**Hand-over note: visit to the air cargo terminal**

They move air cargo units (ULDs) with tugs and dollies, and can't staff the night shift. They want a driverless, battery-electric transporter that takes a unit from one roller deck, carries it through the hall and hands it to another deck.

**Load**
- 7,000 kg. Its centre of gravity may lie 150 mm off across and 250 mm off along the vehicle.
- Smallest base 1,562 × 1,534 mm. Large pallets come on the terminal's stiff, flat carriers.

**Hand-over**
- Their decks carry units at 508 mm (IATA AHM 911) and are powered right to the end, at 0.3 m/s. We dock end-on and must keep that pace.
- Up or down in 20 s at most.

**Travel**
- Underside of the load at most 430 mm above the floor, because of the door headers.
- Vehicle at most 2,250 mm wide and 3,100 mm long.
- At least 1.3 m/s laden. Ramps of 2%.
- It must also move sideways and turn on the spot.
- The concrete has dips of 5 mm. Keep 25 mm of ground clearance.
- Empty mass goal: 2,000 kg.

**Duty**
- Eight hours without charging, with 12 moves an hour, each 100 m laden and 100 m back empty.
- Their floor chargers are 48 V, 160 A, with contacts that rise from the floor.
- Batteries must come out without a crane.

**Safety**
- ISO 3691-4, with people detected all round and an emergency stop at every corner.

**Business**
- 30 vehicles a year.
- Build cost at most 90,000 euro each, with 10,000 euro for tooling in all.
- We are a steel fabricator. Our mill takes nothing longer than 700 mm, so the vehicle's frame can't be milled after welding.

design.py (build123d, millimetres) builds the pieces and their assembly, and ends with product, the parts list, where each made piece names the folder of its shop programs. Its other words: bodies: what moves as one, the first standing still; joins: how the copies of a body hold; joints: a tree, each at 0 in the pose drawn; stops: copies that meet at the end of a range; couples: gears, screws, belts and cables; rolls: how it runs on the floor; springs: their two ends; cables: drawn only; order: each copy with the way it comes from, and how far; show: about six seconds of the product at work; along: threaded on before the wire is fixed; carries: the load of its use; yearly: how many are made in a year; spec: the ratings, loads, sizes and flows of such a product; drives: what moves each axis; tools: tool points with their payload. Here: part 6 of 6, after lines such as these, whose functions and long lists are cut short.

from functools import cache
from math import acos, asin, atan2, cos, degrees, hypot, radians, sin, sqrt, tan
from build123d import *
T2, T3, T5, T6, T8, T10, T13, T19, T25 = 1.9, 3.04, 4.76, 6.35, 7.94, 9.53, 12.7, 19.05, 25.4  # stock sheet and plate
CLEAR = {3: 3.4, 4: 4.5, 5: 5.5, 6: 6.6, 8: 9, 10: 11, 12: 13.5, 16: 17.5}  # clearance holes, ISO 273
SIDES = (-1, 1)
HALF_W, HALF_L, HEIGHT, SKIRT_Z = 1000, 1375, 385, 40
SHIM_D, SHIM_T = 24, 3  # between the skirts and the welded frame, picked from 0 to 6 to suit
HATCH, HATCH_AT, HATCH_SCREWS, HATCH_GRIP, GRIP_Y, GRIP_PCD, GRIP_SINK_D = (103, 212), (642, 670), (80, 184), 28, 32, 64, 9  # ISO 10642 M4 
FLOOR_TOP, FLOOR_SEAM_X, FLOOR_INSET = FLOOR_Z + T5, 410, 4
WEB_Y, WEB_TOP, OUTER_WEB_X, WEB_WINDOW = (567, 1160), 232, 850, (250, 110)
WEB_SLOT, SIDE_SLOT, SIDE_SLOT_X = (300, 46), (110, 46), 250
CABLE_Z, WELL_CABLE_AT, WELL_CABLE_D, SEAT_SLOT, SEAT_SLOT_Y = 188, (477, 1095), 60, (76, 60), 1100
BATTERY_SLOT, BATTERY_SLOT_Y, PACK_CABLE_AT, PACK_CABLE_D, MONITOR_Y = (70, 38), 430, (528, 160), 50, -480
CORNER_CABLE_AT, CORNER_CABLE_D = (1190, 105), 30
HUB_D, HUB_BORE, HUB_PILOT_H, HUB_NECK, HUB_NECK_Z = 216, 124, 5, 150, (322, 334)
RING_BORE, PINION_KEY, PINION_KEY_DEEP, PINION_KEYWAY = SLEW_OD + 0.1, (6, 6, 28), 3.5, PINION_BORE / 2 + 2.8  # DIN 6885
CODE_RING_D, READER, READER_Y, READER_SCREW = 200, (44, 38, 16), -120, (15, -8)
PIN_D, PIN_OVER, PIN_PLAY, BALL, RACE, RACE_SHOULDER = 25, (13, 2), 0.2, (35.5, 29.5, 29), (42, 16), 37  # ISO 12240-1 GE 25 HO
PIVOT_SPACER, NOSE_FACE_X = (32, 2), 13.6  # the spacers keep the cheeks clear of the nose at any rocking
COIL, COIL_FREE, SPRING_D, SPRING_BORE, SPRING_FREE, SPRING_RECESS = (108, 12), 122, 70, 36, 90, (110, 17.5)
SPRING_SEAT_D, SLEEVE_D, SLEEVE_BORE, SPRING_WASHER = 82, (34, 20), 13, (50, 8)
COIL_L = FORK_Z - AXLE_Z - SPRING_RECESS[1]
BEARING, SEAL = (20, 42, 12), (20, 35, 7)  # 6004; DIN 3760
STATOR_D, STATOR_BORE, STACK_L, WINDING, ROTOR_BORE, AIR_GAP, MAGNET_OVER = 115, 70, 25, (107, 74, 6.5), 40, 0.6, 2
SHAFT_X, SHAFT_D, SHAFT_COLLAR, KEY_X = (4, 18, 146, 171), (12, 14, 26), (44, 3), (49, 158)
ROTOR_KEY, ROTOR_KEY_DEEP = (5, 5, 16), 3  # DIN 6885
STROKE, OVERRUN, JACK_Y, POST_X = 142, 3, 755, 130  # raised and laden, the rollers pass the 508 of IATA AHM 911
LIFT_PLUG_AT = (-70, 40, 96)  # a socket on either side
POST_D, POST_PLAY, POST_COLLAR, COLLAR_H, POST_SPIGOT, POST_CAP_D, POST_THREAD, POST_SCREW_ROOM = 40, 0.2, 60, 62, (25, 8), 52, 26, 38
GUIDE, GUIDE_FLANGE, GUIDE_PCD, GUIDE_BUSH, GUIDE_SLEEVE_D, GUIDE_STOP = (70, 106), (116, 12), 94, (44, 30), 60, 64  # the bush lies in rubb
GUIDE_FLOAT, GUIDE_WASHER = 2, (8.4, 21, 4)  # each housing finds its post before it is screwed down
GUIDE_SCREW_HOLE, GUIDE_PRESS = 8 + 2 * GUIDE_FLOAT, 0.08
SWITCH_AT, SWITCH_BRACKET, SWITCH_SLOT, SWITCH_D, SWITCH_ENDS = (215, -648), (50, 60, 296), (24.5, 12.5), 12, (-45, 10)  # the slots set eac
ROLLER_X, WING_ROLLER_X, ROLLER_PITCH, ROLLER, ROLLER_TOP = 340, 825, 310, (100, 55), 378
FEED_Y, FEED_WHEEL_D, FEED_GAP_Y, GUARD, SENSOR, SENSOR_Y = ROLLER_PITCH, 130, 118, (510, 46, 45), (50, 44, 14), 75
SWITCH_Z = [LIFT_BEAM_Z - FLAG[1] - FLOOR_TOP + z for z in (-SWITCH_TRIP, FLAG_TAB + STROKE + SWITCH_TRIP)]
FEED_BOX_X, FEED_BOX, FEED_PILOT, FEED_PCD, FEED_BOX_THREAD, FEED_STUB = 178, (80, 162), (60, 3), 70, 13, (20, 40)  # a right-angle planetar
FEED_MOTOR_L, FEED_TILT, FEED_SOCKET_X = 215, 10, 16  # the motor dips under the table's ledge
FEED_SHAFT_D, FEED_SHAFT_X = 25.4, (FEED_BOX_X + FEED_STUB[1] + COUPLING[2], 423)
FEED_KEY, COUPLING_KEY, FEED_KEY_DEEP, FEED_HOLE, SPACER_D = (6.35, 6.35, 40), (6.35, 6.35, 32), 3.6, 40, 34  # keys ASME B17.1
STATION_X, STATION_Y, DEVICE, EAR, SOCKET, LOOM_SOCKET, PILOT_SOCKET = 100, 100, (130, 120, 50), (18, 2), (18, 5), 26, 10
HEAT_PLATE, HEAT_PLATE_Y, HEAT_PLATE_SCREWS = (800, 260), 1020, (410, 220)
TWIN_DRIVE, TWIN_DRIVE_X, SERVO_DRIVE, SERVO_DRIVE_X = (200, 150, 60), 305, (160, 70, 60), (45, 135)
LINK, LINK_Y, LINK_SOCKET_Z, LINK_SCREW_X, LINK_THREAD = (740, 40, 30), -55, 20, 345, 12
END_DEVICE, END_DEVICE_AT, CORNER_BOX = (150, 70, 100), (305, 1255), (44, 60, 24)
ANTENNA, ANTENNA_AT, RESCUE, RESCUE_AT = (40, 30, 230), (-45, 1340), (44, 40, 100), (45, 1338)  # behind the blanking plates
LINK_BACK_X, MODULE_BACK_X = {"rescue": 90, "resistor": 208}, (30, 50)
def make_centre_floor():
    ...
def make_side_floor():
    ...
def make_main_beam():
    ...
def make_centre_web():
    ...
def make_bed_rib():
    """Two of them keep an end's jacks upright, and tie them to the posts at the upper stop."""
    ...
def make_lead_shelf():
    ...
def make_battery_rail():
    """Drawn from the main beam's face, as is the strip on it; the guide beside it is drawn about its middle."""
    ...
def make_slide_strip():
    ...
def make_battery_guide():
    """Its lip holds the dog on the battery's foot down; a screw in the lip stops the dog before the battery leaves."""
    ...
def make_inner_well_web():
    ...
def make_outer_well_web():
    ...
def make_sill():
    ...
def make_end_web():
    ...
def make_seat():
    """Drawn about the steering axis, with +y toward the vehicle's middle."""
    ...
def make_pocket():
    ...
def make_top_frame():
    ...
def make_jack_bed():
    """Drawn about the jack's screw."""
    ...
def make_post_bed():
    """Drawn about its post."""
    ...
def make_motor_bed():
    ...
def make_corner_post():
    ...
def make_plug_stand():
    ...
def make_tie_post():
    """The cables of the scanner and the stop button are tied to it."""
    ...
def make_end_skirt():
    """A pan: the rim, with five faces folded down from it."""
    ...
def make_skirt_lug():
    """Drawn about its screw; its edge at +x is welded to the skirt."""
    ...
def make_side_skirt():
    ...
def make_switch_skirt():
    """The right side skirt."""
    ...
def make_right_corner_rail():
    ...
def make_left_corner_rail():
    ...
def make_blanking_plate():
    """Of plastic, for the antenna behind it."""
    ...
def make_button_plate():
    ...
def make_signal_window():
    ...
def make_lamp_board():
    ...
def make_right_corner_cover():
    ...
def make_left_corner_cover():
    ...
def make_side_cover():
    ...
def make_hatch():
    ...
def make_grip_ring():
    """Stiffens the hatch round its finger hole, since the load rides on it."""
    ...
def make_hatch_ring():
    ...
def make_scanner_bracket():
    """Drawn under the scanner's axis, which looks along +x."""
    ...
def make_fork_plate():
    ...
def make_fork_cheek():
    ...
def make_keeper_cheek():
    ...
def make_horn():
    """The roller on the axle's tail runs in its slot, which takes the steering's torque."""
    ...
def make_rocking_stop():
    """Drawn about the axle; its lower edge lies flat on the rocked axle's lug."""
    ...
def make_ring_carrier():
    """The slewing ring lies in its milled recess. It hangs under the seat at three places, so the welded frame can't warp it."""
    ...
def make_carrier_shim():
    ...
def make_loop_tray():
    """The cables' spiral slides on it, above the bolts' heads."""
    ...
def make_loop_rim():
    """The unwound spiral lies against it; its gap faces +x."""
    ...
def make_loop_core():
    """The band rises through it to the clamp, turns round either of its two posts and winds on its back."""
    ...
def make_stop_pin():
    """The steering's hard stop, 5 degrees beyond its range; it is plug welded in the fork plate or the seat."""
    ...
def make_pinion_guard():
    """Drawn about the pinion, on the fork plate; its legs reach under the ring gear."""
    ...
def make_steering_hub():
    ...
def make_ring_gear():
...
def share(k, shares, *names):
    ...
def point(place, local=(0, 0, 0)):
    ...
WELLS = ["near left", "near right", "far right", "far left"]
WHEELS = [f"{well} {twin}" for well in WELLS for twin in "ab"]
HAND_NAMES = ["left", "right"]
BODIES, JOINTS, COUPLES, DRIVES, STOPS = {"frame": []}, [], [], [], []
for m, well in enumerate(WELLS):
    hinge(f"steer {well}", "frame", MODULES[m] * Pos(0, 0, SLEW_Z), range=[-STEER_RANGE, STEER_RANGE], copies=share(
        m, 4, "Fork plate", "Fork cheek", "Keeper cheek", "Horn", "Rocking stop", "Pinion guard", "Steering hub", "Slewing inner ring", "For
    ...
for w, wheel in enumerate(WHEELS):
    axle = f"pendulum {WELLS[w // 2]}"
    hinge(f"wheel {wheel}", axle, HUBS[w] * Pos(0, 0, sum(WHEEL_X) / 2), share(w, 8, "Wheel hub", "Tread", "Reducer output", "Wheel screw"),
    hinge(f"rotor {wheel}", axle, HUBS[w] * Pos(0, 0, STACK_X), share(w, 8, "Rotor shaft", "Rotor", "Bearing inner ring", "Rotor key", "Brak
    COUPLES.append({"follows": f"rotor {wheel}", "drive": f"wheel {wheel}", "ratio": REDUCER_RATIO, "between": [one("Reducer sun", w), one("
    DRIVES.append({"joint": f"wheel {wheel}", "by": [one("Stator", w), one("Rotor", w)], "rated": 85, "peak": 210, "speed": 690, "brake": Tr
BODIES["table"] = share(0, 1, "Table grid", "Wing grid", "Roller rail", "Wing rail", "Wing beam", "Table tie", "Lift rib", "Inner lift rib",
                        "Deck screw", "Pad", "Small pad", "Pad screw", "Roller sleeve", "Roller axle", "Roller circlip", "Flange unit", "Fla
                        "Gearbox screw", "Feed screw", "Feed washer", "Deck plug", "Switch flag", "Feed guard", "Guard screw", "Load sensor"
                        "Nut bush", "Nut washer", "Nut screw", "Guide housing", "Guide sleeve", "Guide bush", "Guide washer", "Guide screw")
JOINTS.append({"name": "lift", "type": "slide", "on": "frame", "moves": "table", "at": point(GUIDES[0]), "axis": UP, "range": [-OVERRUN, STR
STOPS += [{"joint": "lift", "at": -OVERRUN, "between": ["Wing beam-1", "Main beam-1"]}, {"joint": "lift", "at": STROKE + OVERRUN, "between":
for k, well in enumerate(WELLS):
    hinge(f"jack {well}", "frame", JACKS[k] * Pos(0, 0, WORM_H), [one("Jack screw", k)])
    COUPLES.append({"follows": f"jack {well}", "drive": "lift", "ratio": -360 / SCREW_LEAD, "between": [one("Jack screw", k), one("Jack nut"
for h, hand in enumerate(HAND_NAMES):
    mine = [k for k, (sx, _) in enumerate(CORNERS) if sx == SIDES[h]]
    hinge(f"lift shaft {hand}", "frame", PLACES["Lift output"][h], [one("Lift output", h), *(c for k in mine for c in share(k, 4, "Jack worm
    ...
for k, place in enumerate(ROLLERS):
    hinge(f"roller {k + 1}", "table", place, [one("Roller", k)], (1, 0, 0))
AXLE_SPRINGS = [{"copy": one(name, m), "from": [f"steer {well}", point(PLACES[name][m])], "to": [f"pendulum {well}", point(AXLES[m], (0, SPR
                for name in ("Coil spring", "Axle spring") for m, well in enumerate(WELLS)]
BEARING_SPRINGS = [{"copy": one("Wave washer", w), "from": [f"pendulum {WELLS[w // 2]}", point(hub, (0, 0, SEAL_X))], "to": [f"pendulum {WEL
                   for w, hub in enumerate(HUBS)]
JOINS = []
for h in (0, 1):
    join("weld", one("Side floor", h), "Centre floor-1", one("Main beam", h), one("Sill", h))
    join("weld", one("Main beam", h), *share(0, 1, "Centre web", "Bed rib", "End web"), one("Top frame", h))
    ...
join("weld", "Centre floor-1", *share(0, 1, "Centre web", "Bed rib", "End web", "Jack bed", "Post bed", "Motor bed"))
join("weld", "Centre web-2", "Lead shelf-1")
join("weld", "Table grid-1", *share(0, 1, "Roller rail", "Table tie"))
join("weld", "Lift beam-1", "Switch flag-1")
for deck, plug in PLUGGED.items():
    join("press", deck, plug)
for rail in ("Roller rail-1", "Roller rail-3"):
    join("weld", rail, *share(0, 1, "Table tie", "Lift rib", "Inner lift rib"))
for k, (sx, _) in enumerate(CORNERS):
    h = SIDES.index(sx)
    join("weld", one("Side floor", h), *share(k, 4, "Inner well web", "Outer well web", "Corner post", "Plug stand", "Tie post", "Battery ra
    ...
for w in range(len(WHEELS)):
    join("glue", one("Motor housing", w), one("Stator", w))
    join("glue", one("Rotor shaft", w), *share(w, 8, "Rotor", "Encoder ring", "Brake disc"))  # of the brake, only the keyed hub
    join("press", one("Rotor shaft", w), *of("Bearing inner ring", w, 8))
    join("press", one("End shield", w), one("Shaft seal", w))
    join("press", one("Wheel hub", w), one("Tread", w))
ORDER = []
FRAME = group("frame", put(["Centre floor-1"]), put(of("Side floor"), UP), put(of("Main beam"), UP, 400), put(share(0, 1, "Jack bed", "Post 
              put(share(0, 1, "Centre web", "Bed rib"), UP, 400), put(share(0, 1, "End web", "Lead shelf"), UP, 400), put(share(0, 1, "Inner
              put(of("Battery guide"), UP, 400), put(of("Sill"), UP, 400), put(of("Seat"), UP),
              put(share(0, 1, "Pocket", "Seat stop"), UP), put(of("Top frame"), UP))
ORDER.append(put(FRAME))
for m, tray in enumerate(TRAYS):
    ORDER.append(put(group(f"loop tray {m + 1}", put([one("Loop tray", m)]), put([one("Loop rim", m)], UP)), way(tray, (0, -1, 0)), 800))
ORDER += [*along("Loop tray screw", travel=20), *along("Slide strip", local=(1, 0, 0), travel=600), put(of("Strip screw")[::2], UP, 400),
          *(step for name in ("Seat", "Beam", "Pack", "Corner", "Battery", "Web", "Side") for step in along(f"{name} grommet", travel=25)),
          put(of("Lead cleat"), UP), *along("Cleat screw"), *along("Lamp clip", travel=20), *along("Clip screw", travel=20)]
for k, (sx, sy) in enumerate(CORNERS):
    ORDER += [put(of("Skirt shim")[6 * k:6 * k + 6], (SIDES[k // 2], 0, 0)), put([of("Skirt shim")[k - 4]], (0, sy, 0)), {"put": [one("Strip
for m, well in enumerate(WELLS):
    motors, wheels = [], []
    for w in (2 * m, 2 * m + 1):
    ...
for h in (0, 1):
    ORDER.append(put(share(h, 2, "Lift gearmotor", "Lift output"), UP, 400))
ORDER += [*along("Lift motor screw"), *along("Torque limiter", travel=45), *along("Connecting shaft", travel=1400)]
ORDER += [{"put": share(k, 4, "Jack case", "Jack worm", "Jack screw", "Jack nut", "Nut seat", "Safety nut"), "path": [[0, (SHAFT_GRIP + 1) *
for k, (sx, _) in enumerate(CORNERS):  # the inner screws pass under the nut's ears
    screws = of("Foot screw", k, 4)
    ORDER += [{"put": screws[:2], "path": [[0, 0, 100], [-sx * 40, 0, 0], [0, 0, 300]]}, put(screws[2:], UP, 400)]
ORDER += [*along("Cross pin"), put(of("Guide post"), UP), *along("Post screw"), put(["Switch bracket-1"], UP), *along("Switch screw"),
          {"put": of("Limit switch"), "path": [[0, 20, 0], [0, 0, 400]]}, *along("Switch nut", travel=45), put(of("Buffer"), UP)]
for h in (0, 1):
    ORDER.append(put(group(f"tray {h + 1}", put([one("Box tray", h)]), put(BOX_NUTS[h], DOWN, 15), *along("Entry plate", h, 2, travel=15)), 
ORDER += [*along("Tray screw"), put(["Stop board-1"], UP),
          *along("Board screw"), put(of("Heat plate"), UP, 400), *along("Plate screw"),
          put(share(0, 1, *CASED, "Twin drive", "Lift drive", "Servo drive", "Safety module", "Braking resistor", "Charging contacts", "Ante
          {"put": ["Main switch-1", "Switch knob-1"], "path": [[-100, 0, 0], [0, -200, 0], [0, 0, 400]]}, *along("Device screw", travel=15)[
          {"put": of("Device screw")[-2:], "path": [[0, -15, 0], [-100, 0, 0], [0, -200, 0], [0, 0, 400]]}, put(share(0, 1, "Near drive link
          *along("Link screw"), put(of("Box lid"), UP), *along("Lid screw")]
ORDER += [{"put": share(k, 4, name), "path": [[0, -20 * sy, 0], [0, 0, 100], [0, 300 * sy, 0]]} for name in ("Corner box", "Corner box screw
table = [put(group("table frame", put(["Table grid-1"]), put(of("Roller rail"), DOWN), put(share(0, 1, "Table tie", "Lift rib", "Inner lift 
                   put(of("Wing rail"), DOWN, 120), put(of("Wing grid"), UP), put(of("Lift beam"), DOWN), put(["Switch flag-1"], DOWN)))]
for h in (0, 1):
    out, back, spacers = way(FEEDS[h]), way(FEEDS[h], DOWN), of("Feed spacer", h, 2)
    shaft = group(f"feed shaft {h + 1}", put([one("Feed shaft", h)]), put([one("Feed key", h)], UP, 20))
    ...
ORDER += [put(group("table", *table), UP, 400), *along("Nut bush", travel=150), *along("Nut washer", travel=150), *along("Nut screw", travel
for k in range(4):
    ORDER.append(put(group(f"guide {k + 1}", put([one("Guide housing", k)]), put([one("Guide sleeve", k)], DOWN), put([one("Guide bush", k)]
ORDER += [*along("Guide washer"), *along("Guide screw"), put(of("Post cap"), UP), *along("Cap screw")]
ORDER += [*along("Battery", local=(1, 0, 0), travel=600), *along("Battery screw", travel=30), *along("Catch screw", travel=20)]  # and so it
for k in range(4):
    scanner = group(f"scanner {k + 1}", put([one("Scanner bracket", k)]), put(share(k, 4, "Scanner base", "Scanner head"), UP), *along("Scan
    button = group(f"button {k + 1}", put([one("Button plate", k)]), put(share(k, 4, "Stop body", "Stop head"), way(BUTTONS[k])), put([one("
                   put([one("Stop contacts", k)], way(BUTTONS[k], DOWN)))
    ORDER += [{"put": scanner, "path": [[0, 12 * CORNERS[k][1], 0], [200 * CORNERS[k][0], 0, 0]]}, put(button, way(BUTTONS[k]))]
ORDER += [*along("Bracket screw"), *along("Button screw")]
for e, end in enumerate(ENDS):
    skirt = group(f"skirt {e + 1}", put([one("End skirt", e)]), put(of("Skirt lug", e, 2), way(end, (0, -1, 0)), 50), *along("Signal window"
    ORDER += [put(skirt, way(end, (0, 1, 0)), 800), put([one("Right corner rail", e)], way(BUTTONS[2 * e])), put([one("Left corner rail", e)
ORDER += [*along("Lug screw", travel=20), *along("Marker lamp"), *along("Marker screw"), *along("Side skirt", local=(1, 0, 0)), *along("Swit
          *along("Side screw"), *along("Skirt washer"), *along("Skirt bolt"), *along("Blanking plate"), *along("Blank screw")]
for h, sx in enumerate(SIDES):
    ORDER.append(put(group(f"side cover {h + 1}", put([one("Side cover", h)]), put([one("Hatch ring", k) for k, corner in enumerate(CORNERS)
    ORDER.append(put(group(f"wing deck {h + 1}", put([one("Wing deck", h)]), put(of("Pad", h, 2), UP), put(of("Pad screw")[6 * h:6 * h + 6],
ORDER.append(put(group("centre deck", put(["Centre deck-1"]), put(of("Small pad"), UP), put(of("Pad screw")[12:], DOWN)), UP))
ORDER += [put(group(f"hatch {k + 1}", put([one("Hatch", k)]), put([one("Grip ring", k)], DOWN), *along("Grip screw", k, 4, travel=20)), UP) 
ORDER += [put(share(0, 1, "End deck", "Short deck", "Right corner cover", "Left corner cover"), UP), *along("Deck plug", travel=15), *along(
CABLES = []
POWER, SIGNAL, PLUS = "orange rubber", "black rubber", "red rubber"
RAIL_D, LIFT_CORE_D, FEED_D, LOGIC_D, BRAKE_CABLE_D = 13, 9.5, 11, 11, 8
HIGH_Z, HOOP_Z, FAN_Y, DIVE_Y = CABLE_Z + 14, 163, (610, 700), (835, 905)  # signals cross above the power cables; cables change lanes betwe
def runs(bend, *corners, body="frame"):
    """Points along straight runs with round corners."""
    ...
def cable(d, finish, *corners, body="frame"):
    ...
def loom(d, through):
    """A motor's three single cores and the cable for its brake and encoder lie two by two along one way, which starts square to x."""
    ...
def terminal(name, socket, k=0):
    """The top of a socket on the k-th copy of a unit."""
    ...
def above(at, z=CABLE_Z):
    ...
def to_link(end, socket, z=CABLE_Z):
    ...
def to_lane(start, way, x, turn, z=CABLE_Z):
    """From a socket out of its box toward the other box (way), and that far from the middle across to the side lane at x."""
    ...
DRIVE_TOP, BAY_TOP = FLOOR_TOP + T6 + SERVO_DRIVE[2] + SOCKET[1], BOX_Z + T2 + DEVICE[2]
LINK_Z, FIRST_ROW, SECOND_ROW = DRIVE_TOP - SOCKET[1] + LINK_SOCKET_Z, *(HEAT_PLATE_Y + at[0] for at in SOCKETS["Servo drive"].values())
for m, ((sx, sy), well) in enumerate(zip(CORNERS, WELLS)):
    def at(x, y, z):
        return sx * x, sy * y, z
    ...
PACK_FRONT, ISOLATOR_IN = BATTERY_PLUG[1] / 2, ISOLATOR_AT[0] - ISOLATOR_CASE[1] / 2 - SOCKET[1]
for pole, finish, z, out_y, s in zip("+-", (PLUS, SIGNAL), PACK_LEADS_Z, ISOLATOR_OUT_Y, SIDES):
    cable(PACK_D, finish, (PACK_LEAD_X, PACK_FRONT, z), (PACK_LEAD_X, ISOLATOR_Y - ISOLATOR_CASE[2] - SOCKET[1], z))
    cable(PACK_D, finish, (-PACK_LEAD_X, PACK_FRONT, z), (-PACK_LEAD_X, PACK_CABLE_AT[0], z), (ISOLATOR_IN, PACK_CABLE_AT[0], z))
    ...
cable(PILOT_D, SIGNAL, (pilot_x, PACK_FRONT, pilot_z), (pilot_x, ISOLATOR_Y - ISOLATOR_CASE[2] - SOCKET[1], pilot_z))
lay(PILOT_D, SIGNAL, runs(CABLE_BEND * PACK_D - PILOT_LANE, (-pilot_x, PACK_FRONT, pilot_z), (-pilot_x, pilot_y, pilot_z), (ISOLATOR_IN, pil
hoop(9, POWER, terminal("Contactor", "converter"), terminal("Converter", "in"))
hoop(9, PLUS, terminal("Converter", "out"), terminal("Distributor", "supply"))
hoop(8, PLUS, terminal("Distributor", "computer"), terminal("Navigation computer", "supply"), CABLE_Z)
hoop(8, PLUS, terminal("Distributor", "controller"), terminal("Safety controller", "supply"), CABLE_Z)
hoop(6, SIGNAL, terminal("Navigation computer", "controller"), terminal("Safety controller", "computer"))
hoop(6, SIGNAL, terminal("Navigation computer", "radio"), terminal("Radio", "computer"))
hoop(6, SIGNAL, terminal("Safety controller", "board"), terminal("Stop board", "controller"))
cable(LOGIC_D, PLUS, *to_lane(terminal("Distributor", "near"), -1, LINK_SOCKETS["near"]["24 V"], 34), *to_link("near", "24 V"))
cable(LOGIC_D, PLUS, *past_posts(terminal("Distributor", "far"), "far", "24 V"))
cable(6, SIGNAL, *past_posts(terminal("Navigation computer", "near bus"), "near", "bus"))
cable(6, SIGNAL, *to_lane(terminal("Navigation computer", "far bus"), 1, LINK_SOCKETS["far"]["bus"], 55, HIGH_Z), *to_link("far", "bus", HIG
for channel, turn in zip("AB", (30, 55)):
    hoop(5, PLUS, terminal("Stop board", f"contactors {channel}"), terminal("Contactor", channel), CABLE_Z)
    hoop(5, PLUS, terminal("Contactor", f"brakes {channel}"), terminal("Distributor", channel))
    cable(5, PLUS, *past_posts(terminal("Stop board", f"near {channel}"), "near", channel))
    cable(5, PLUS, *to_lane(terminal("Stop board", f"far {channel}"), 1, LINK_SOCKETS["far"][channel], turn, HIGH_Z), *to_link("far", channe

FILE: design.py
for name, what, socket, far_x, turn, near_x, round_y in (("Safety controller", "module", "safe", -232, 45, 0, 1215), ("Navigation computer", "scan", "scan", -256, 65, -10, 1285)):
    near, near_end, far_end = terminal(name, f"near {what}"), terminal("Safety module", socket), terminal("Safety module", socket, 1)
    cable(6, SIGNAL, near, above(near), (near[0], -FAN_Y[0], CABLE_Z), (near_x, -FAN_Y[1], CABLE_Z), (near_x, -round_y, CABLE_Z), (near_end[0] - 40, -round_y, CABLE_Z), above(near_end), near_end)
    cable(6, SIGNAL, *to_lane(terminal(name, f"far {what}"), 1, far_x, turn, HIGH_Z), (far_x, WEB_Y[1] + 30, HIGH_Z), above(far_end, HIGH_Z), far_end)
near, face = terminal("Radio", "near antenna"), ANTENNA_AT[1] - ANTENNA[1] / 2
cable(5, SIGNAL, near, above(near), (near[0], -FAN_Y[0], CABLE_Z), (10, -FAN_Y[1], HIGH_Z), (10, -WEB_Y[1] - 30, HIGH_Z), (-ANTENNA_AT[0], 30 - face, HIGH_Z), (-ANTENNA_AT[0], -face, HIGH_Z))
cable(5, SIGNAL, *to_lane(terminal("Radio", "far antenna"), 1, 256, 65, HIGH_Z), (256, WEB_Y[1] + 30, HIGH_Z), (ANTENNA_AT[0], face - 30, HIGH_Z), (ANTENNA_AT[0], face, HIGH_Z))

for k, (s, hand) in enumerate(zip(SIDES, HAND_NAMES)):  # a side, and an end
    inner, plug = s * SERVO_DRIVE_X[0], point(LIFT_MOTORS[k], (LIFT_PLUG_AT[0], -s * LIFT_PLUG_AT[1], LIFT_PLUG_AT[2]))
    first, lane = s * 212, 262 if s > 0 else -212  # on the right it passes the limit switches
    loom(LIFT_CORE_D, runs(4 * LIFT_CORE_D, plug, (plug[0], -80, plug[2]), (first, -130, plug[2]), (first, -160, plug[2]), (first, -260, CABLE_Z), (first, -360, CABLE_Z),
                           (lane, -500, CABLE_Z), (lane, -DIVE_Y[1], CABLE_Z), (inner, -FIRST_ROW, CABLE_Z), (inner, -FIRST_ROW, DRIVE_TOP)))
    for d, finish, socket, lane, row in ((FEED_D, POWER, -FEED_SOCKET_X, s * 271, FIRST_ROW), (BRAKE_CABLE_D, SIGNAL, FEED_SOCKET_X, s * 286, SECOND_ROW)):
        motor, (loop_y, loop_z) = [point(FEED_BOXES[k], (FEED_MOTOR_END + out, 0, FEED_MOTOR_Z + socket)) for out in (SOCKET[1], 45 - socket)], (-330, 285)
        cable(d, finish, "table", *motor, (lane, socket / 2 - 140, loop_z), (lane, loop_y, loop_z), "frame", (lane, loop_y, HIGH_Z), (lane, FAN_Y[0], HIGH_Z), (lane, FAN_Y[1], CABLE_Z),
              (lane, DIVE_Y[1], CABLE_Z), (inner, row, CABLE_Z), (inner, row, DRIVE_TOP))
    sensor, motor = point(SENSORS[k], (-s * 10, SENSOR[1] / 2, 6)), point(FEED_BOXES[k], (180, 0, FEED_MOTOR_Z + FEED_BOX[0] / 2))
    cable(4, SIGNAL, sensor, (sensor[0], motor[1], sensor[2]), (s * 255, motor[1], sensor[2]), (s * 255, *motor[1:]), motor, body="table")
    pack, (lane, _, _) = s * PACK_LEAD_X, to_link("near", f"{hand} pack")[0]
    cable(5, SIGNAL, (pack, -PACK_FRONT, PACK_CABLE_AT[1]), (pack, -100, PACK_CABLE_AT[1]), (pack, MONITOR_Y, CABLE_Z), (lane, MONITOR_Y, CABLE_Z), *to_link("near", f"{hand} pack"))
    for what, d, finish, end in (("resistor", 8, POWER, terminal("Braking resistor", "link", k)), ("rescue", 8, PLUS, terminal("Rescue socket", "pendant", k))):
        back = lambda y, z: (s * LINK_BACK_X[what], s * y, z)
        cable(d, finish, back(HEAT_PLATE_Y + LINK_Y + LINK[1] / 2 + SOCKET[1], LINK_Z), back(FIRST_ROW, LINK_Z), back(WEB_Y[1] - 25, CABLE_Z), back(WEB_Y[1] + 25, CABLE_Z), above(end), end)
(x, y), (low, high) = (SWITCH_AT[0], SWITCH_AT[1] - SWITCH_ENDS[0]), (FLOOR_TOP + z for z in SWITCH_Z)
cable(4, SIGNAL, (x, y, low), (x, y + 20, low), (175, y + 20, low), (175, -FAN_Y[1], low), (175, -JACK_Y, CABLE_Z), *to_link("near", "low"))
cable(4, SIGNAL, (x, y, high), (x, y + 20, high), (x, y + 20, HIGH_Z), (182, y + 20, HIGH_Z), (182, -JACK_Y, HIGH_Z), *to_link("near", "high", HIGH_Z))

if __name__ == "__main__":
    assembly = Compound(children=[
        *[at * make_centre_floor() for at in PLACES["Centre floor"]],  # Centre floor
        *[at * make_side_floor() for at in PLACES["Side floor"]],  # Side floor
        *[at * make_main_beam() for at in PLACES["Main beam"]],  # Main beam
        *[at * make_centre_web() for at in PLACES["Centre web"]],  # Centre web
        *[at * make_bed_rib() for at in PLACES["Bed rib"]],  # Bed rib
        *[at * make_lead_shelf() for at in PLACES["Lead shelf"]],  # Lead shelf
        *[at * make_lead_cleat() for at in PLACES["Lead cleat"]],  # Lead cleat
        *[at * make_cap_screw(5, 55) for at in PLACES["Cleat screw"]],  # Cleat screw
        *[at * make_lamp_clip() for at in PLACES["Lamp clip"]],  # Lamp clip
        *[at * make_button_screw(4, 8) for at in PLACES["Clip screw"]],  # Clip screw
        *[at * make_battery_rail() for at in PLACES["Battery rail"]],  # Battery rail
        *[at * make_battery_guide() for at in PLACES["Battery guide"]],  # Battery guide
        *[at * make_slide_strip() for at in PLACES["Slide strip"]],  # Slide strip
        *[at * make_sunk_screw(10) for at in PLACES["Strip screw"]],  # Strip screw
        *[at * make_hex_bolt(8, 12) for at in PLACES["Catch screw"]],  # Catch screw
        *[at * make_inner_well_web() for at in PLACES["Inner well web"]],  # Inner well web
        *[at * make_outer_well_web() for at in PLACES["Outer well web"]],  # Outer well web
        *[at * make_sill() for at in PLACES["Sill"]],  # Sill
        *[at * make_end_web() for at in PLACES["End web"]],  # End web
        *[at * make_seat() for at in PLACES["Seat"]],  # Seat
        *[at * make_pocket() for at in PLACES["Pocket"]],  # Pocket
        *[at * make_top_frame() for at in PLACES["Top frame"]],  # Top frame
        *[at * make_jack_bed() for at in PLACES["Jack bed"]],  # Jack bed
        *[at * make_post_bed() for at in PLACES["Post bed"]],  # Post bed
        *[at * make_motor_bed() for at in PLACES["Motor bed"]],  # Motor bed
        *[at * make_corner_post() for at in PLACES["Corner post"]],  # Corner post
        *[at * make_plug_stand() for at in PLACES["Plug stand"]],  # Plug stand
        *[at * make_tie_post() for at in PLACES["Tie post"]],  # Tie post
        *[at * make_end_skirt() for at in PLACES["End skirt"]],  # End skirt
        *[at * make_skirt_lug() for at in PLACES["Skirt lug"]],  # Skirt lug
        *[at * make_button_screw(6, 16) for at in PLACES["Lug screw"]],  # Lug screw

        *[at * make_ring(CLEAR[6], SHIM_D, SHIM_T) for at in PLACES["Skirt shim"]],  # Skirt shim
        *[at * make_side_skirt() for at in PLACES["Side skirt"]],  # Side skirt
        *[at * make_switch_skirt() for at in PLACES["Switch skirt"]],  # Switch skirt
        *[at * make_right_corner_rail() for at in PLACES["Right corner rail"]],  # Right corner rail
        *[at * make_left_corner_rail() for at in PLACES["Left corner rail"]],  # Left corner rail
        *[at * make_blanking_plate() for at in PLACES["Blanking plate"]],  # Blanking plate
        *[at * make_button_screw(6, 12) for at in PLACES["Blank screw"]],  # Blank screw
        *[at * make_hex_bolt(8, 16) for at in PLACES["Skirt bolt"]],  # Skirt bolt
        *[at * make_ring(8.4, 24, 2) for at in PLACES["Skirt washer"]],  # Skirt washer
        *[at * make_button_screw(6, 16) for at in PLACES["Side screw"]],  # Side screw
        *[at * make_right_corner_cover() for at in PLACES["Right corner cover"]],  # Right corner cover
        *[at * make_left_corner_cover() for at in PLACES["Left corner cover"]],  # Left corner cover
        *[at * make_side_cover() for at in PLACES["Side cover"]],  # Side cover
        *[at * make_hatch() for at in PLACES["Hatch"]],  # Hatch
        *[at * make_hatch_ring() for at in PLACES["Hatch ring"]],  # Hatch ring
        *[at * make_grip_ring() for at in PLACES["Grip ring"]],  # Grip ring
        *[at * make_sunk_screw(8, 4, GRIP_SINK_D) for at in PLACES["Grip screw"]],  # Grip screw
        *[at * make_sunk_screw(10) for at in PLACES["Cover screw"]],  # Cover screw
        *[at * make_sunk_screw(10) for at in PLACES["Hatch screw"]],  # Hatch screw
        *[at * make_signal_window() for at in PLACES["Signal window"]],  # Signal window
        *[at * make_lamp_board() for at in PLACES["Lamp board"]],  # Lamp board
        *[at * make_tapping_screw() for at in PLACES["Lamp screw"]],  # Lamp screw
        *[at * make_button_plate() for at in PLACES["Button plate"]],  # Button plate
        *[at * make_button_screw(4, 8) for at in PLACES["Button screw"]],  # Button screw
        *[at * make_stop_body() for at in PLACES["Stop body"]],  # Stop body
        *[at * make_stop_head() for at in PLACES["Stop head"]],  # Stop head
        *[at * make_stop_nut() for at in PLACES["Stop nut"]],  # Stop nut
        *[at * make_stop_contacts() for at in PLACES["Stop contacts"]],  # Stop contacts
        *[at * make_marker_lamp() for at in PLACES["Marker lamp"]],  # Marker lamp
        *[at * make_button_screw(4, 12) for at in PLACES["Marker screw"]],  # Marker screw
        *[at * make_scanner_bracket() for at in PLACES["Scanner bracket"]],  # Scanner bracket
        *[at * make_scanner_base() for at in PLACES["Scanner base"]],  # Scanner base
        *[at * make_scanner_head() for at in PLACES["Scanner head"]],  # Scanner head
        *[at * make_cap_screw(5, 14) for at in PLACES["Scanner screw"]],  # Scanner screw
        *[at * make_button_screw(6, 12) for at in PLACES["Bracket screw"]],  # Bracket screw
        *[at * make_fork_plate() for at in PLACES["Fork plate"]],  # Fork plate
        *[at * make_fork_cheek() for at in PLACES["Fork cheek"]],  # Fork cheek
        *[at * make_keeper_cheek() for at in PLACES["Keeper cheek"]],  # Keeper cheek
        *[at * make_horn() for at in PLACES["Horn"]],  # Horn
        *[at * make_rocking_stop() for at in PLACES["Rocking stop"]],  # Rocking stop
        *[at * make_pinion_guard() for at in PLACES["Pinion guard"]],  # Pinion guard
        *[at * make_steering_hub() for at in PLACES["Steering hub"]],  # Steering hub
        *[at * make_slewing_outer_ring() for at in PLACES["Slewing outer ring"]],  # Slewing outer ring
        *[at * make_slewing_inner_ring() for at in PLACES["Slewing inner ring"]],  # Slewing inner ring
        *[at * make_cap_screw(12, 50) for at in PLACES["Fork screw"]],  # Fork screw
        *[at * make_ring_carrier() for at in PLACES["Ring carrier"]],  # Ring carrier
        *[at * make_cap_screw(12, 40) for at in PLACES["Seat screw"]],  # Seat screw
        *[at * make_carrier_shim() for at in PLACES["Carrier shim"]],  # Carrier shim
        *[at * make_hex_bolt(12, 40) for at in PLACES["Carrier bolt"]],  # Carrier bolt
        *[at * make_loop_tray() for at in PLACES["Loop tray"]],  # Loop tray
        *[at * make_sunk_screw(16) for at in PLACES["Loop tray screw"]],  # Loop tray screw
        *[at * make_loop_rim() for at in PLACES["Loop rim"]],  # Loop rim
        *[at * make_loop_core() for at in PLACES["Loop core"]],  # Loop core
        *[at * make_cap_screw(5, 20) for at in PLACES["Core screw"]],  # Core screw
        *[at * make_cable_clamp() for at in PLACES["Cable clamp"]],  # Cable clamp
        *[at * make_cap_screw(5, 40) for at in PLACES["Clamp screw"]],  # Clamp screw
        *[at * make_nut(5, 8, 4.7) for at in PLACES["Clamp nut"]],  # Clamp nut
        *[at * make_ring_gear() for at in PLACES["Ring gear"]],  # Ring gear
        *[at * make_cap_screw(10, 35) for at in PLACES["Ring screw"]],  # Ring screw
        *[at * make_steering_pinion() for at in PLACES["Steering pinion"]],  # Steering pinion
        *[at * make_steering_gearmotor() for at in PLACES["Steering gearmotor"]],  # Steering gearmotor
        *[at * make_steering_output() for at in PLACES["Steering output"]],  # Steering output
        *[at * make_key(*PINION_KEY) for at in PLACES["Pinion key"]],  # Pinion key
        *[at * make_set_screw() for at in PLACES["Pinion screw"]],  # Pinion screw
        *[at * make_cap_screw(6, 30) for at in PLACES["Gearmotor screw"]],  # Gearmotor screw
        *[at * make_stop_pin() for at in PLACES["Fork stop"]],  # Fork stop
        *[at * make_stop_pin() for at in PLACES["Seat stop"]],  # Seat stop
        *[at * make_ring(HUB_NECK, CODE_RING_D, HUB_NECK_Z[1] - HUB_NECK_Z[0] - 1) for at in PLACES["Angle ring"]],  # Angle ring
        *[at * make_angle_reader() for at in PLACES["Angle reader"]],  # Angle reader
        *[at * make_cap_screw(5, 25) for at in PLACES["Reader screw"]],  # Reader screw
        *[at * make_axle_housing() for at in PLACES["Axle housing"]],  # Axle housing
        *[at * make_pivot_ball() for at in PLACES["Pivot ball"]],  # Pivot ball
        *[at * make_pivot_race() for at in PLACES["Pivot race"]],  # Pivot race
        *[at * make_bore_circlip() for at in PLACES["Pivot circlip"]],  # Pivot circlip
        *[at * make_ring(PIN_D + 0.1, *PIVOT_SPACER) for at in PLACES["Pivot spacer"]],  # Pivot spacer
        *[at * make_follower_stud() for at in PLACES["Follower stud"]],  # Follower stud
        *[at * make_follower_roller() for at in PLACES["Follower roller"]],  # Follower roller
        *[at * make_pivot_pin() for at in PLACES["Pivot pin"]],  # Pivot pin
        *[at * make_keeper_plate() for at in PLACES["Keeper plate"]],  # Keeper plate
        *[at * make_cap_screw(6, 16) for at in PLACES["Keeper screw"]],  # Keeper screw
        *[at * make_spring_seat() for at in PLACES["Spring seat"]],  # Spring seat
        *[at * make_ring(COIL[0] - 2 * COIL[1], COIL[0], COIL_L) for at in PLACES["Coil spring"]],  # Coil spring
        *[at * make_spring_sleeve() for at in PLACES["Spring sleeve"]],  # Spring sleeve
        *[at * make_ring(SPRING_BORE, SPRING_D, COIL_L - T8) for at in PLACES["Axle spring"]],  # Axle spring
        *[at * make_ring(13, *SPRING_WASHER) for at in PLACES["Spring washer"]],  # Spring washer
        *[at * make_cap_screw(12, 180) for at in PLACES["Spring screw"]],  # Spring screw
        *[at * make_axle_plug() for at in PLACES["Axle plug"]],  # Axle plug
        *[at * make_cap_screw(4, 12) for at in PLACES["Plug screw"]],  # Plug screw
        *[at * make_motor_housing() for at in PLACES["Motor housing"]],  # Motor housing
        *[at * make_stator() for at in PLACES["Stator"]],  # Stator
        *[at * make_ring(ROTOR_BORE, STATOR_BORE - 2 * AIR_GAP, STACK_L + 2 * MAGNET_OVER) for at in PLACES["Rotor"]],  # Rotor
        *[at * make_rotor_shaft() for at in PLACES["Rotor shaft"]],  # Rotor shaft
        *[at * make_ring(BEARING[0], 27, BEARING[2]) for at in PLACES["Bearing inner ring"]],  # Bearing inner ring
        *[at * make_ring(27.1, *BEARING[1:]) for at in PLACES["Bearing outer ring"]],  # Bearing outer ring
        *[at * make_end_shield() for at in PLACES["End shield"]],  # End shield
        *[at * make_wave_washer() for at in PLACES["Wave washer"]],  # Wave washer
        *[at * make_o_ring() for at in PLACES["Pilot O-ring"]],  # Pilot O-ring
        *[at * make_shaft_seal() for at in PLACES["Shaft seal"]],  # Shaft seal
        *[at * make_key(*ROTOR_KEY) for at in PLACES["Rotor key"]],  # Rotor key
        *[at * make_brake() for at in PLACES["Brake"]],  # Brake
        *[at * make_brake_disc() for at in PLACES["Brake disc"]],  # Brake disc
        *[at * make_encoder() for at in PLACES["Encoder"]],  # Encoder
        *[at * make_ring(SHAFT_D[0], 30, 10) for at in PLACES["Encoder ring"]],  # Encoder ring
        *[at * make_cap_screw(5, 60) for at in PLACES["Brake screw"]],  # Brake screw
        *[at * make_reducer_case() for at in PLACES["Reducer case"]],  # Reducer case
        *[at * make_reducer_sun() for at in PLACES["Reducer sun"]],  # Reducer sun
        *[at * make_reducer_output() for at in PLACES["Reducer output"]],  # Reducer output
        *[at * make_cap_screw(8, 35) for at in PLACES["Reducer screw"]],  # Reducer screw
        *[at * make_wheel_hub() for at in PLACES["Wheel hub"]],  # Wheel hub
        *[at * make_tread() for at in PLACES["Tread"]],  # Tread
        *[at * make_cap_screw(10, 30) for at in PLACES["Wheel screw"]],  # Wheel screw
        *[at * make_jack_case() for at in PLACES["Jack case"]],  # Jack case
        *[at * make_jack_worm() for at in PLACES["Jack worm"]],  # Jack worm
        *[at * make_jack_screw() for at in PLACES["Jack screw"]],  # Jack screw
        *[at * make_jack_nut() for at in PLACES["Jack nut"]],  # Jack nut
        *[at * make_nut_seat() for at in PLACES["Nut seat"]],  # Nut seat
        *[at * make_safety_nut() for at in PLACES["Safety nut"]],  # Safety nut
        *[at * make_cap_screw(12, 25) for at in PLACES["Foot screw"]],  # Foot screw
        *[at * make_nut_bush() for at in PLACES["Nut bush"]],  # Nut bush
        *[at * make_ring(13, 37, 3) for at in PLACES["Nut washer"]],  # Nut washer
        *[at * make_cap_screw(12, 50) for at in PLACES["Nut screw"]],  # Nut screw
        *[at * make_lift_gearmotor() for at in PLACES["Lift gearmotor"]],  # Lift gearmotor
        *[at * make_lift_output() for at in PLACES["Lift output"]],  # Lift output
        *[at * make_cap_screw(10, 25) for at in PLACES["Lift motor screw"]],  # Lift motor screw
        *[at * make_torque_limiter() for at in PLACES["Torque limiter"]],  # Torque limiter
        *[at * make_connecting_shaft() for at in PLACES["Connecting shaft"]],  # Connecting shaft
        *[at * make_cross_pin() for at in PLACES["Cross pin"]],  # Cross pin
        *[at * make_guide_post() for at in PLACES["Guide post"]],  # Guide post
        *[at * make_hex_bolt(16, 45) for at in PLACES["Post screw"]],  # Post screw
        *[at * make_post_cap() for at in PLACES["Post cap"]],  # Post cap
        *[at * make_hex_bolt(16, 35) for at in PLACES["Cap screw"]],  # Cap screw
        *[at * make_guide_housing() for at in PLACES["Guide housing"]],  # Guide housing
        *[at * make_ring(GUIDE_BUSH[0] - GUIDE_PRESS, GUIDE_SLEEVE_D + GUIDE_PRESS, GUIDE_BUSH[1]) for at in PLACES["Guide sleeve"]],  # Guide sleeve
        *[at * make_ring(POST_D, *GUIDE_BUSH) for at in PLACES["Guide bush"]],  # Guide bush
        *[at * make_ring(*GUIDE_WASHER) for at in PLACES["Guide washer"]],  # Guide washer
        *[at * make_cap_screw(8, 30) for at in PLACES["Guide screw"]],  # Guide screw
        *[at * make_switch_bracket() for at in PLACES["Switch bracket"]],  # Switch bracket
        *[at * make_cap_screw(6, 12) for at in PLACES["Switch screw"]],  # Switch screw
        *[at * make_limit_switch() for at in PLACES["Limit switch"]],  # Limit switch
        *[at * make_nut(SWITCH_D, 18, 6) for at in PLACES["Switch nut"]],  # Switch nut
        *[at * make_switch_flag() for at in PLACES["Switch flag"]],  # Switch flag
        *[at * make_table_grid() for at in PLACES["Table grid"]],  # Table grid
        *[at * make_wing_grid() for at in PLACES["Wing grid"]],  # Wing grid
        *[at * make_roller_rail() for at in PLACES["Roller rail"]],  # Roller rail
        *[at * make_wing_rail() for at in PLACES["Wing rail"]],  # Wing rail
        *[at * make_wing_beam() for at in PLACES["Wing beam"]],  # Wing beam
        *[at * make_table_tie() for at in PLACES["Table tie"]],  # Table tie
        *[at * make_lift_rib() for at in PLACES["Lift rib"]],  # Lift rib
        *[at * make_inner_lift_rib() for at in PLACES["Inner lift rib"]],  # Inner lift rib
        *[at * make_lift_beam() for at in PLACES["Lift beam"]],  # Lift beam
        *[at * make_end_deck() for at in PLACES["End deck"]],  # End deck
        *[at * make_centre_deck() for at in PLACES["Centre deck"]],  # Centre deck
        *[at * make_short_deck() for at in PLACES["Short deck"]],  # Short deck
        *[at * make_wing_deck() for at in PLACES["Wing deck"]],  # Wing deck
        *[at * make_button_screw(6, 10) for at in PLACES["Deck screw"]],  # Deck screw
        *[at * make_deck_plug() for at in PLACES["Deck plug"]],  # Deck plug
        *[at * make_pad() for at in PLACES["Pad"]],  # Pad
        *[at * make_small_pad() for at in PLACES["Small pad"]],  # Small pad
        *[at * make_button_screw(4, 12) for at in PLACES["Pad screw"]],  # Pad screw
        *[at * make_roller() for at in PLACES["Roller"]],  # Roller
        *[at * make_roller_sleeve() for at in PLACES["Roller sleeve"]],  # Roller sleeve
        *[at * make_roller_axle() for at in PLACES["Roller axle"]],  # Roller axle
        *[at * make_circlip() for at in PLACES["Roller circlip"]],  # Roller circlip
        *[at * make_feed_shaft() for at in PLACES["Feed shaft"]],  # Feed shaft
        *[at * make_feed_wheel() for at in PLACES["Feed wheel"]],  # Feed wheel
        *[at * make_feed_spacer() for at in PLACES["Feed spacer"]],  # Feed spacer
        *[at * make_key(*FEED_KEY) for at in PLACES["Feed key"]],  # Feed key
        *[at * make_key(*COUPLING_KEY) for at in PLACES["Coupling key"]],  # Coupling key
        *[at * make_key(*PINION_KEY) for at in PLACES["Output key"]],  # Output key
        *[at * make_flange_unit() for at in PLACES["Flange unit"]],  # Flange unit
        *[at * make_flange_insert() for at in PLACES["Flange insert"]],  # Flange insert
        *[at * make_cap_screw(8, 20) for at in PLACES["Flange screw"]],  # Flange screw
        *[at * make_feed_gearmotor() for at in PLACES["Feed gearmotor"]],  # Feed gearmotor
        *[at * make_feed_motor() for at in PLACES["Feed motor"]],  # Feed motor
        *[at * make_feed_output() for at in PLACES["Feed output"]],  # Feed output
        *[at * make_feed_bracket() for at in PLACES["Feed bracket"]],  # Feed bracket
        *[at * make_cap_screw(6, 30) for at in PLACES["Gearbox screw"]],  # Gearbox screw
        *[at * make_coupling_half(FEED_STUB[0], PINION_KEY[0], 2.8, True) for at in PLACES["Motor coupling"]],  # Motor coupling
        *[at * make_coupling_half(FEED_SHAFT_D, FEED_KEY[0], 3) for at in PLACES["Shaft coupling"]],  # Shaft coupling
        *[at * make_set_screw() for at in PLACES["Coupling screw"]],  # Coupling screw
        *[at * make_ring(10.5, 30, 2.5) for at in PLACES["Feed washer"]],  # Feed washer
        *[at * make_cap_screw(10, 30) for at in PLACES["Feed screw"]],  # Feed screw
        *[at * make_feed_guard() for at in PLACES["Feed guard"]],  # Feed guard
        *[at * make_button_screw(6, 12) for at in PLACES["Guard screw"]],  # Guard screw
        *[at * make_load_sensor() for at in PLACES["Load sensor"]],  # Load sensor
        *[at * make_cap_screw(4, 16) for at in PLACES["Sensor screw"]],  # Sensor screw
        *[at * make_battery() for at in PLACES["Battery"]],  # Battery
        *[at * make_cap_screw(8, 16) for at in PLACES["Battery screw"]],  # Battery screw
        *[at * make_buffer() for at in PLACES["Buffer"]],  # Buffer
        *[at * make_box_tray() for at in PLACES["Box tray"]],  # Box tray
        *[at * make_button_screw(6, 8) for at in PLACES["Tray screw"]],  # Tray screw
        *[at * make_box_lid() for at in PLACES["Box lid"]],  # Box lid
        *[at * make_button_screw(4, 8) for at in PLACES["Lid screw"]],  # Lid screw
        *[at * make_entry_plate() for at in PLACES["Entry plate"]],  # Entry plate
        *[at * make_grommet(*SEAT_SLOT, T19) for at in PLACES["Seat grommet"]],  # Seat grommet
        *[at * make_grommet(WELL_CABLE_D, WELL_CABLE_D, T13) for at in PLACES["Beam grommet"]],  # Beam grommet
        *[at * make_grommet(PACK_CABLE_D, PACK_CABLE_D, T13) for at in PLACES["Pack grommet"]],  # Pack grommet
        *[at * make_grommet(CORNER_CABLE_D, CORNER_CABLE_D, T13) for at in PLACES["Corner grommet"]],  # Corner grommet
        *[at * make_grommet(*BATTERY_SLOT, T13) for at in PLACES["Battery grommet"]],  # Battery grommet
        *[at * make_grommet(*WEB_SLOT, T10) for at in PLACES["Web grommet"]],  # Web grommet
        *[at * make_grommet(*SIDE_SLOT, T10) for at in PLACES["Side grommet"]],  # Side grommet
        *[at * make_clinch_nut() for at in PLACES["Clinch nut"]],  # Clinch nut
        *[at * make_standoff() for at in PLACES["Standoff"]],  # Standoff
        *[at * make_stop_board() for at in PLACES["Stop board"]],  # Stop board
        *[at * make_cap_screw(3, 6) for at in PLACES["Board screw"]],  # Board screw
        *[at * make_device(DEVICE, "Navigation computer", fins=12) for at in PLACES["Navigation computer"]],  # Navigation computer
        *[at * make_device(DEVICE, "Radio") for at in PLACES["Radio"]],  # Radio
        *[at * make_device(DEVICE, "Safety controller") for at in PLACES["Safety controller"]],  # Safety controller
        *[at * make_main_switch() for at in PLACES["Main switch"]],  # Main switch
        *[at * make_switch_knob() for at in PLACES["Switch knob"]],  # Switch knob
        *[at * make_device(DEVICE, "Contactor") for at in PLACES["Contactor"]],  # Contactor
        *[at * make_device(DEVICE, "Bus bar") for at in PLACES["Bus bar"]],  # Bus bar
        *[at * make_device(DEVICE, "Converter", fins=12) for at in PLACES["Converter"]],  # Converter
        *[at * make_device(DEVICE, "Distributor") for at in PLACES["Distributor"]],  # Distributor
        *[at * make_heat_plate() for at in PLACES["Heat plate"]],  # Heat plate
        *[at * make_cap_screw(5, 12) for at in PLACES["Plate screw"]],  # Plate screw
        *[at * make_twin_drive() for at in PLACES["Twin drive"]],  # Twin drive
        *[at * make_device(SERVO_DRIVE, "Lift drive") for at in PLACES["Lift drive"]],  # Lift drive
        *[at * make_device(SERVO_DRIVE, "Servo drive") for at in PLACES["Servo drive"]],  # Servo drive
        *[at * make_drive_link("near") for at in PLACES["Near drive link"]],  # Near drive link
        *[at * make_drive_link("far") for at in PLACES["Far drive link"]],  # Far drive link
        *[at * make_cap_screw(5, 40) for at in PLACES["Link screw"]],  # Link screw
        *[at * make_safety_module() for at in PLACES["Safety module"]],  # Safety module
        *[at * make_device(END_DEVICE, "Braking resistor", fins=14) for at in PLACES["Braking resistor"]],  # Braking resistor
        *[at * make_device(CORNER_BOX) for at in PLACES["Corner box"]],  # Corner box
        *[at * make_button_screw(4, 8) for at in PLACES["Corner box screw"]],  # Corner box screw
        *[at * make_button_screw(4, 8) for at in PLACES["Device screw"]],  # Device screw
        *[at * make_charging_contacts() for at in PLACES["Charging contacts"]],  # Charging contacts
        *[at * make_device(ANTENNA) for at in PLACES["Antenna"]],  # Antenna
        *[at * make_device(RESCUE, "Rescue socket") for at in PLACES["Rescue socket"]],  # Rescue socket
    ])

PAYLOAD = 7000

product = {
    "name": "Air cargo ULD transporter",
    "yearly": 30,
    "pieces": PIECES,
    "bodies": BODIES,
    "joins": JOINS,
    "joints": JOINTS,
    "stops": STOPS,
    "couples": COUPLES,
    "springs": AXLE_SPRINGS + BEARING_SPRINGS,
    "drives": DRIVES,
    "tools": [{"on": "Table grid-1", "at": [0, 0, ROLLER_TOP], "payload_kg": PAYLOAD}],
    "rolls": {"along": [0, -1, 0], "wheels": [[f"wheel {wheel}", one("Tread", w)] for w, wheel in enumerate(WHEELS)]},
    "carries": [{"on": of("Roller") + of("Feed wheel"), "newtons": round(PAYLOAD * 9.81, -2)},  # while it is handed over
                {"on": share(0, 1, "Right corner cover", "Left corner cover", "Side cover"), "newtons": round(PAYLOAD * 9.81, -2)}],  # the same load while it travels
    "cables": CABLES,
    "order": ORDER,
    "show": [
        {"move": {"roll": 700}, "seconds": 1.2},
        {"move": {"lift": STROKE}, "seconds": 1.2},
        {"move": {f"feed {hand}": 720 for hand in HAND_NAMES}, "seconds": 0.8},
        {"move": {"lift": 0}, "seconds": 1},
        {"move": {f"steer {well}": 90 for well in WELLS}, "seconds": 0.8},
        {"move": {f"steer {well}": 0 for well in WELLS}, "seconds": 0.8},
        {"move": {"roll": 0}, "seconds": 1.2},
    ],
    "spec": {"size": [2 * HALF_W, 2 * HALF_L, None], "grams": 2000000, "volts": 51.2, "run_hours": 8},
}
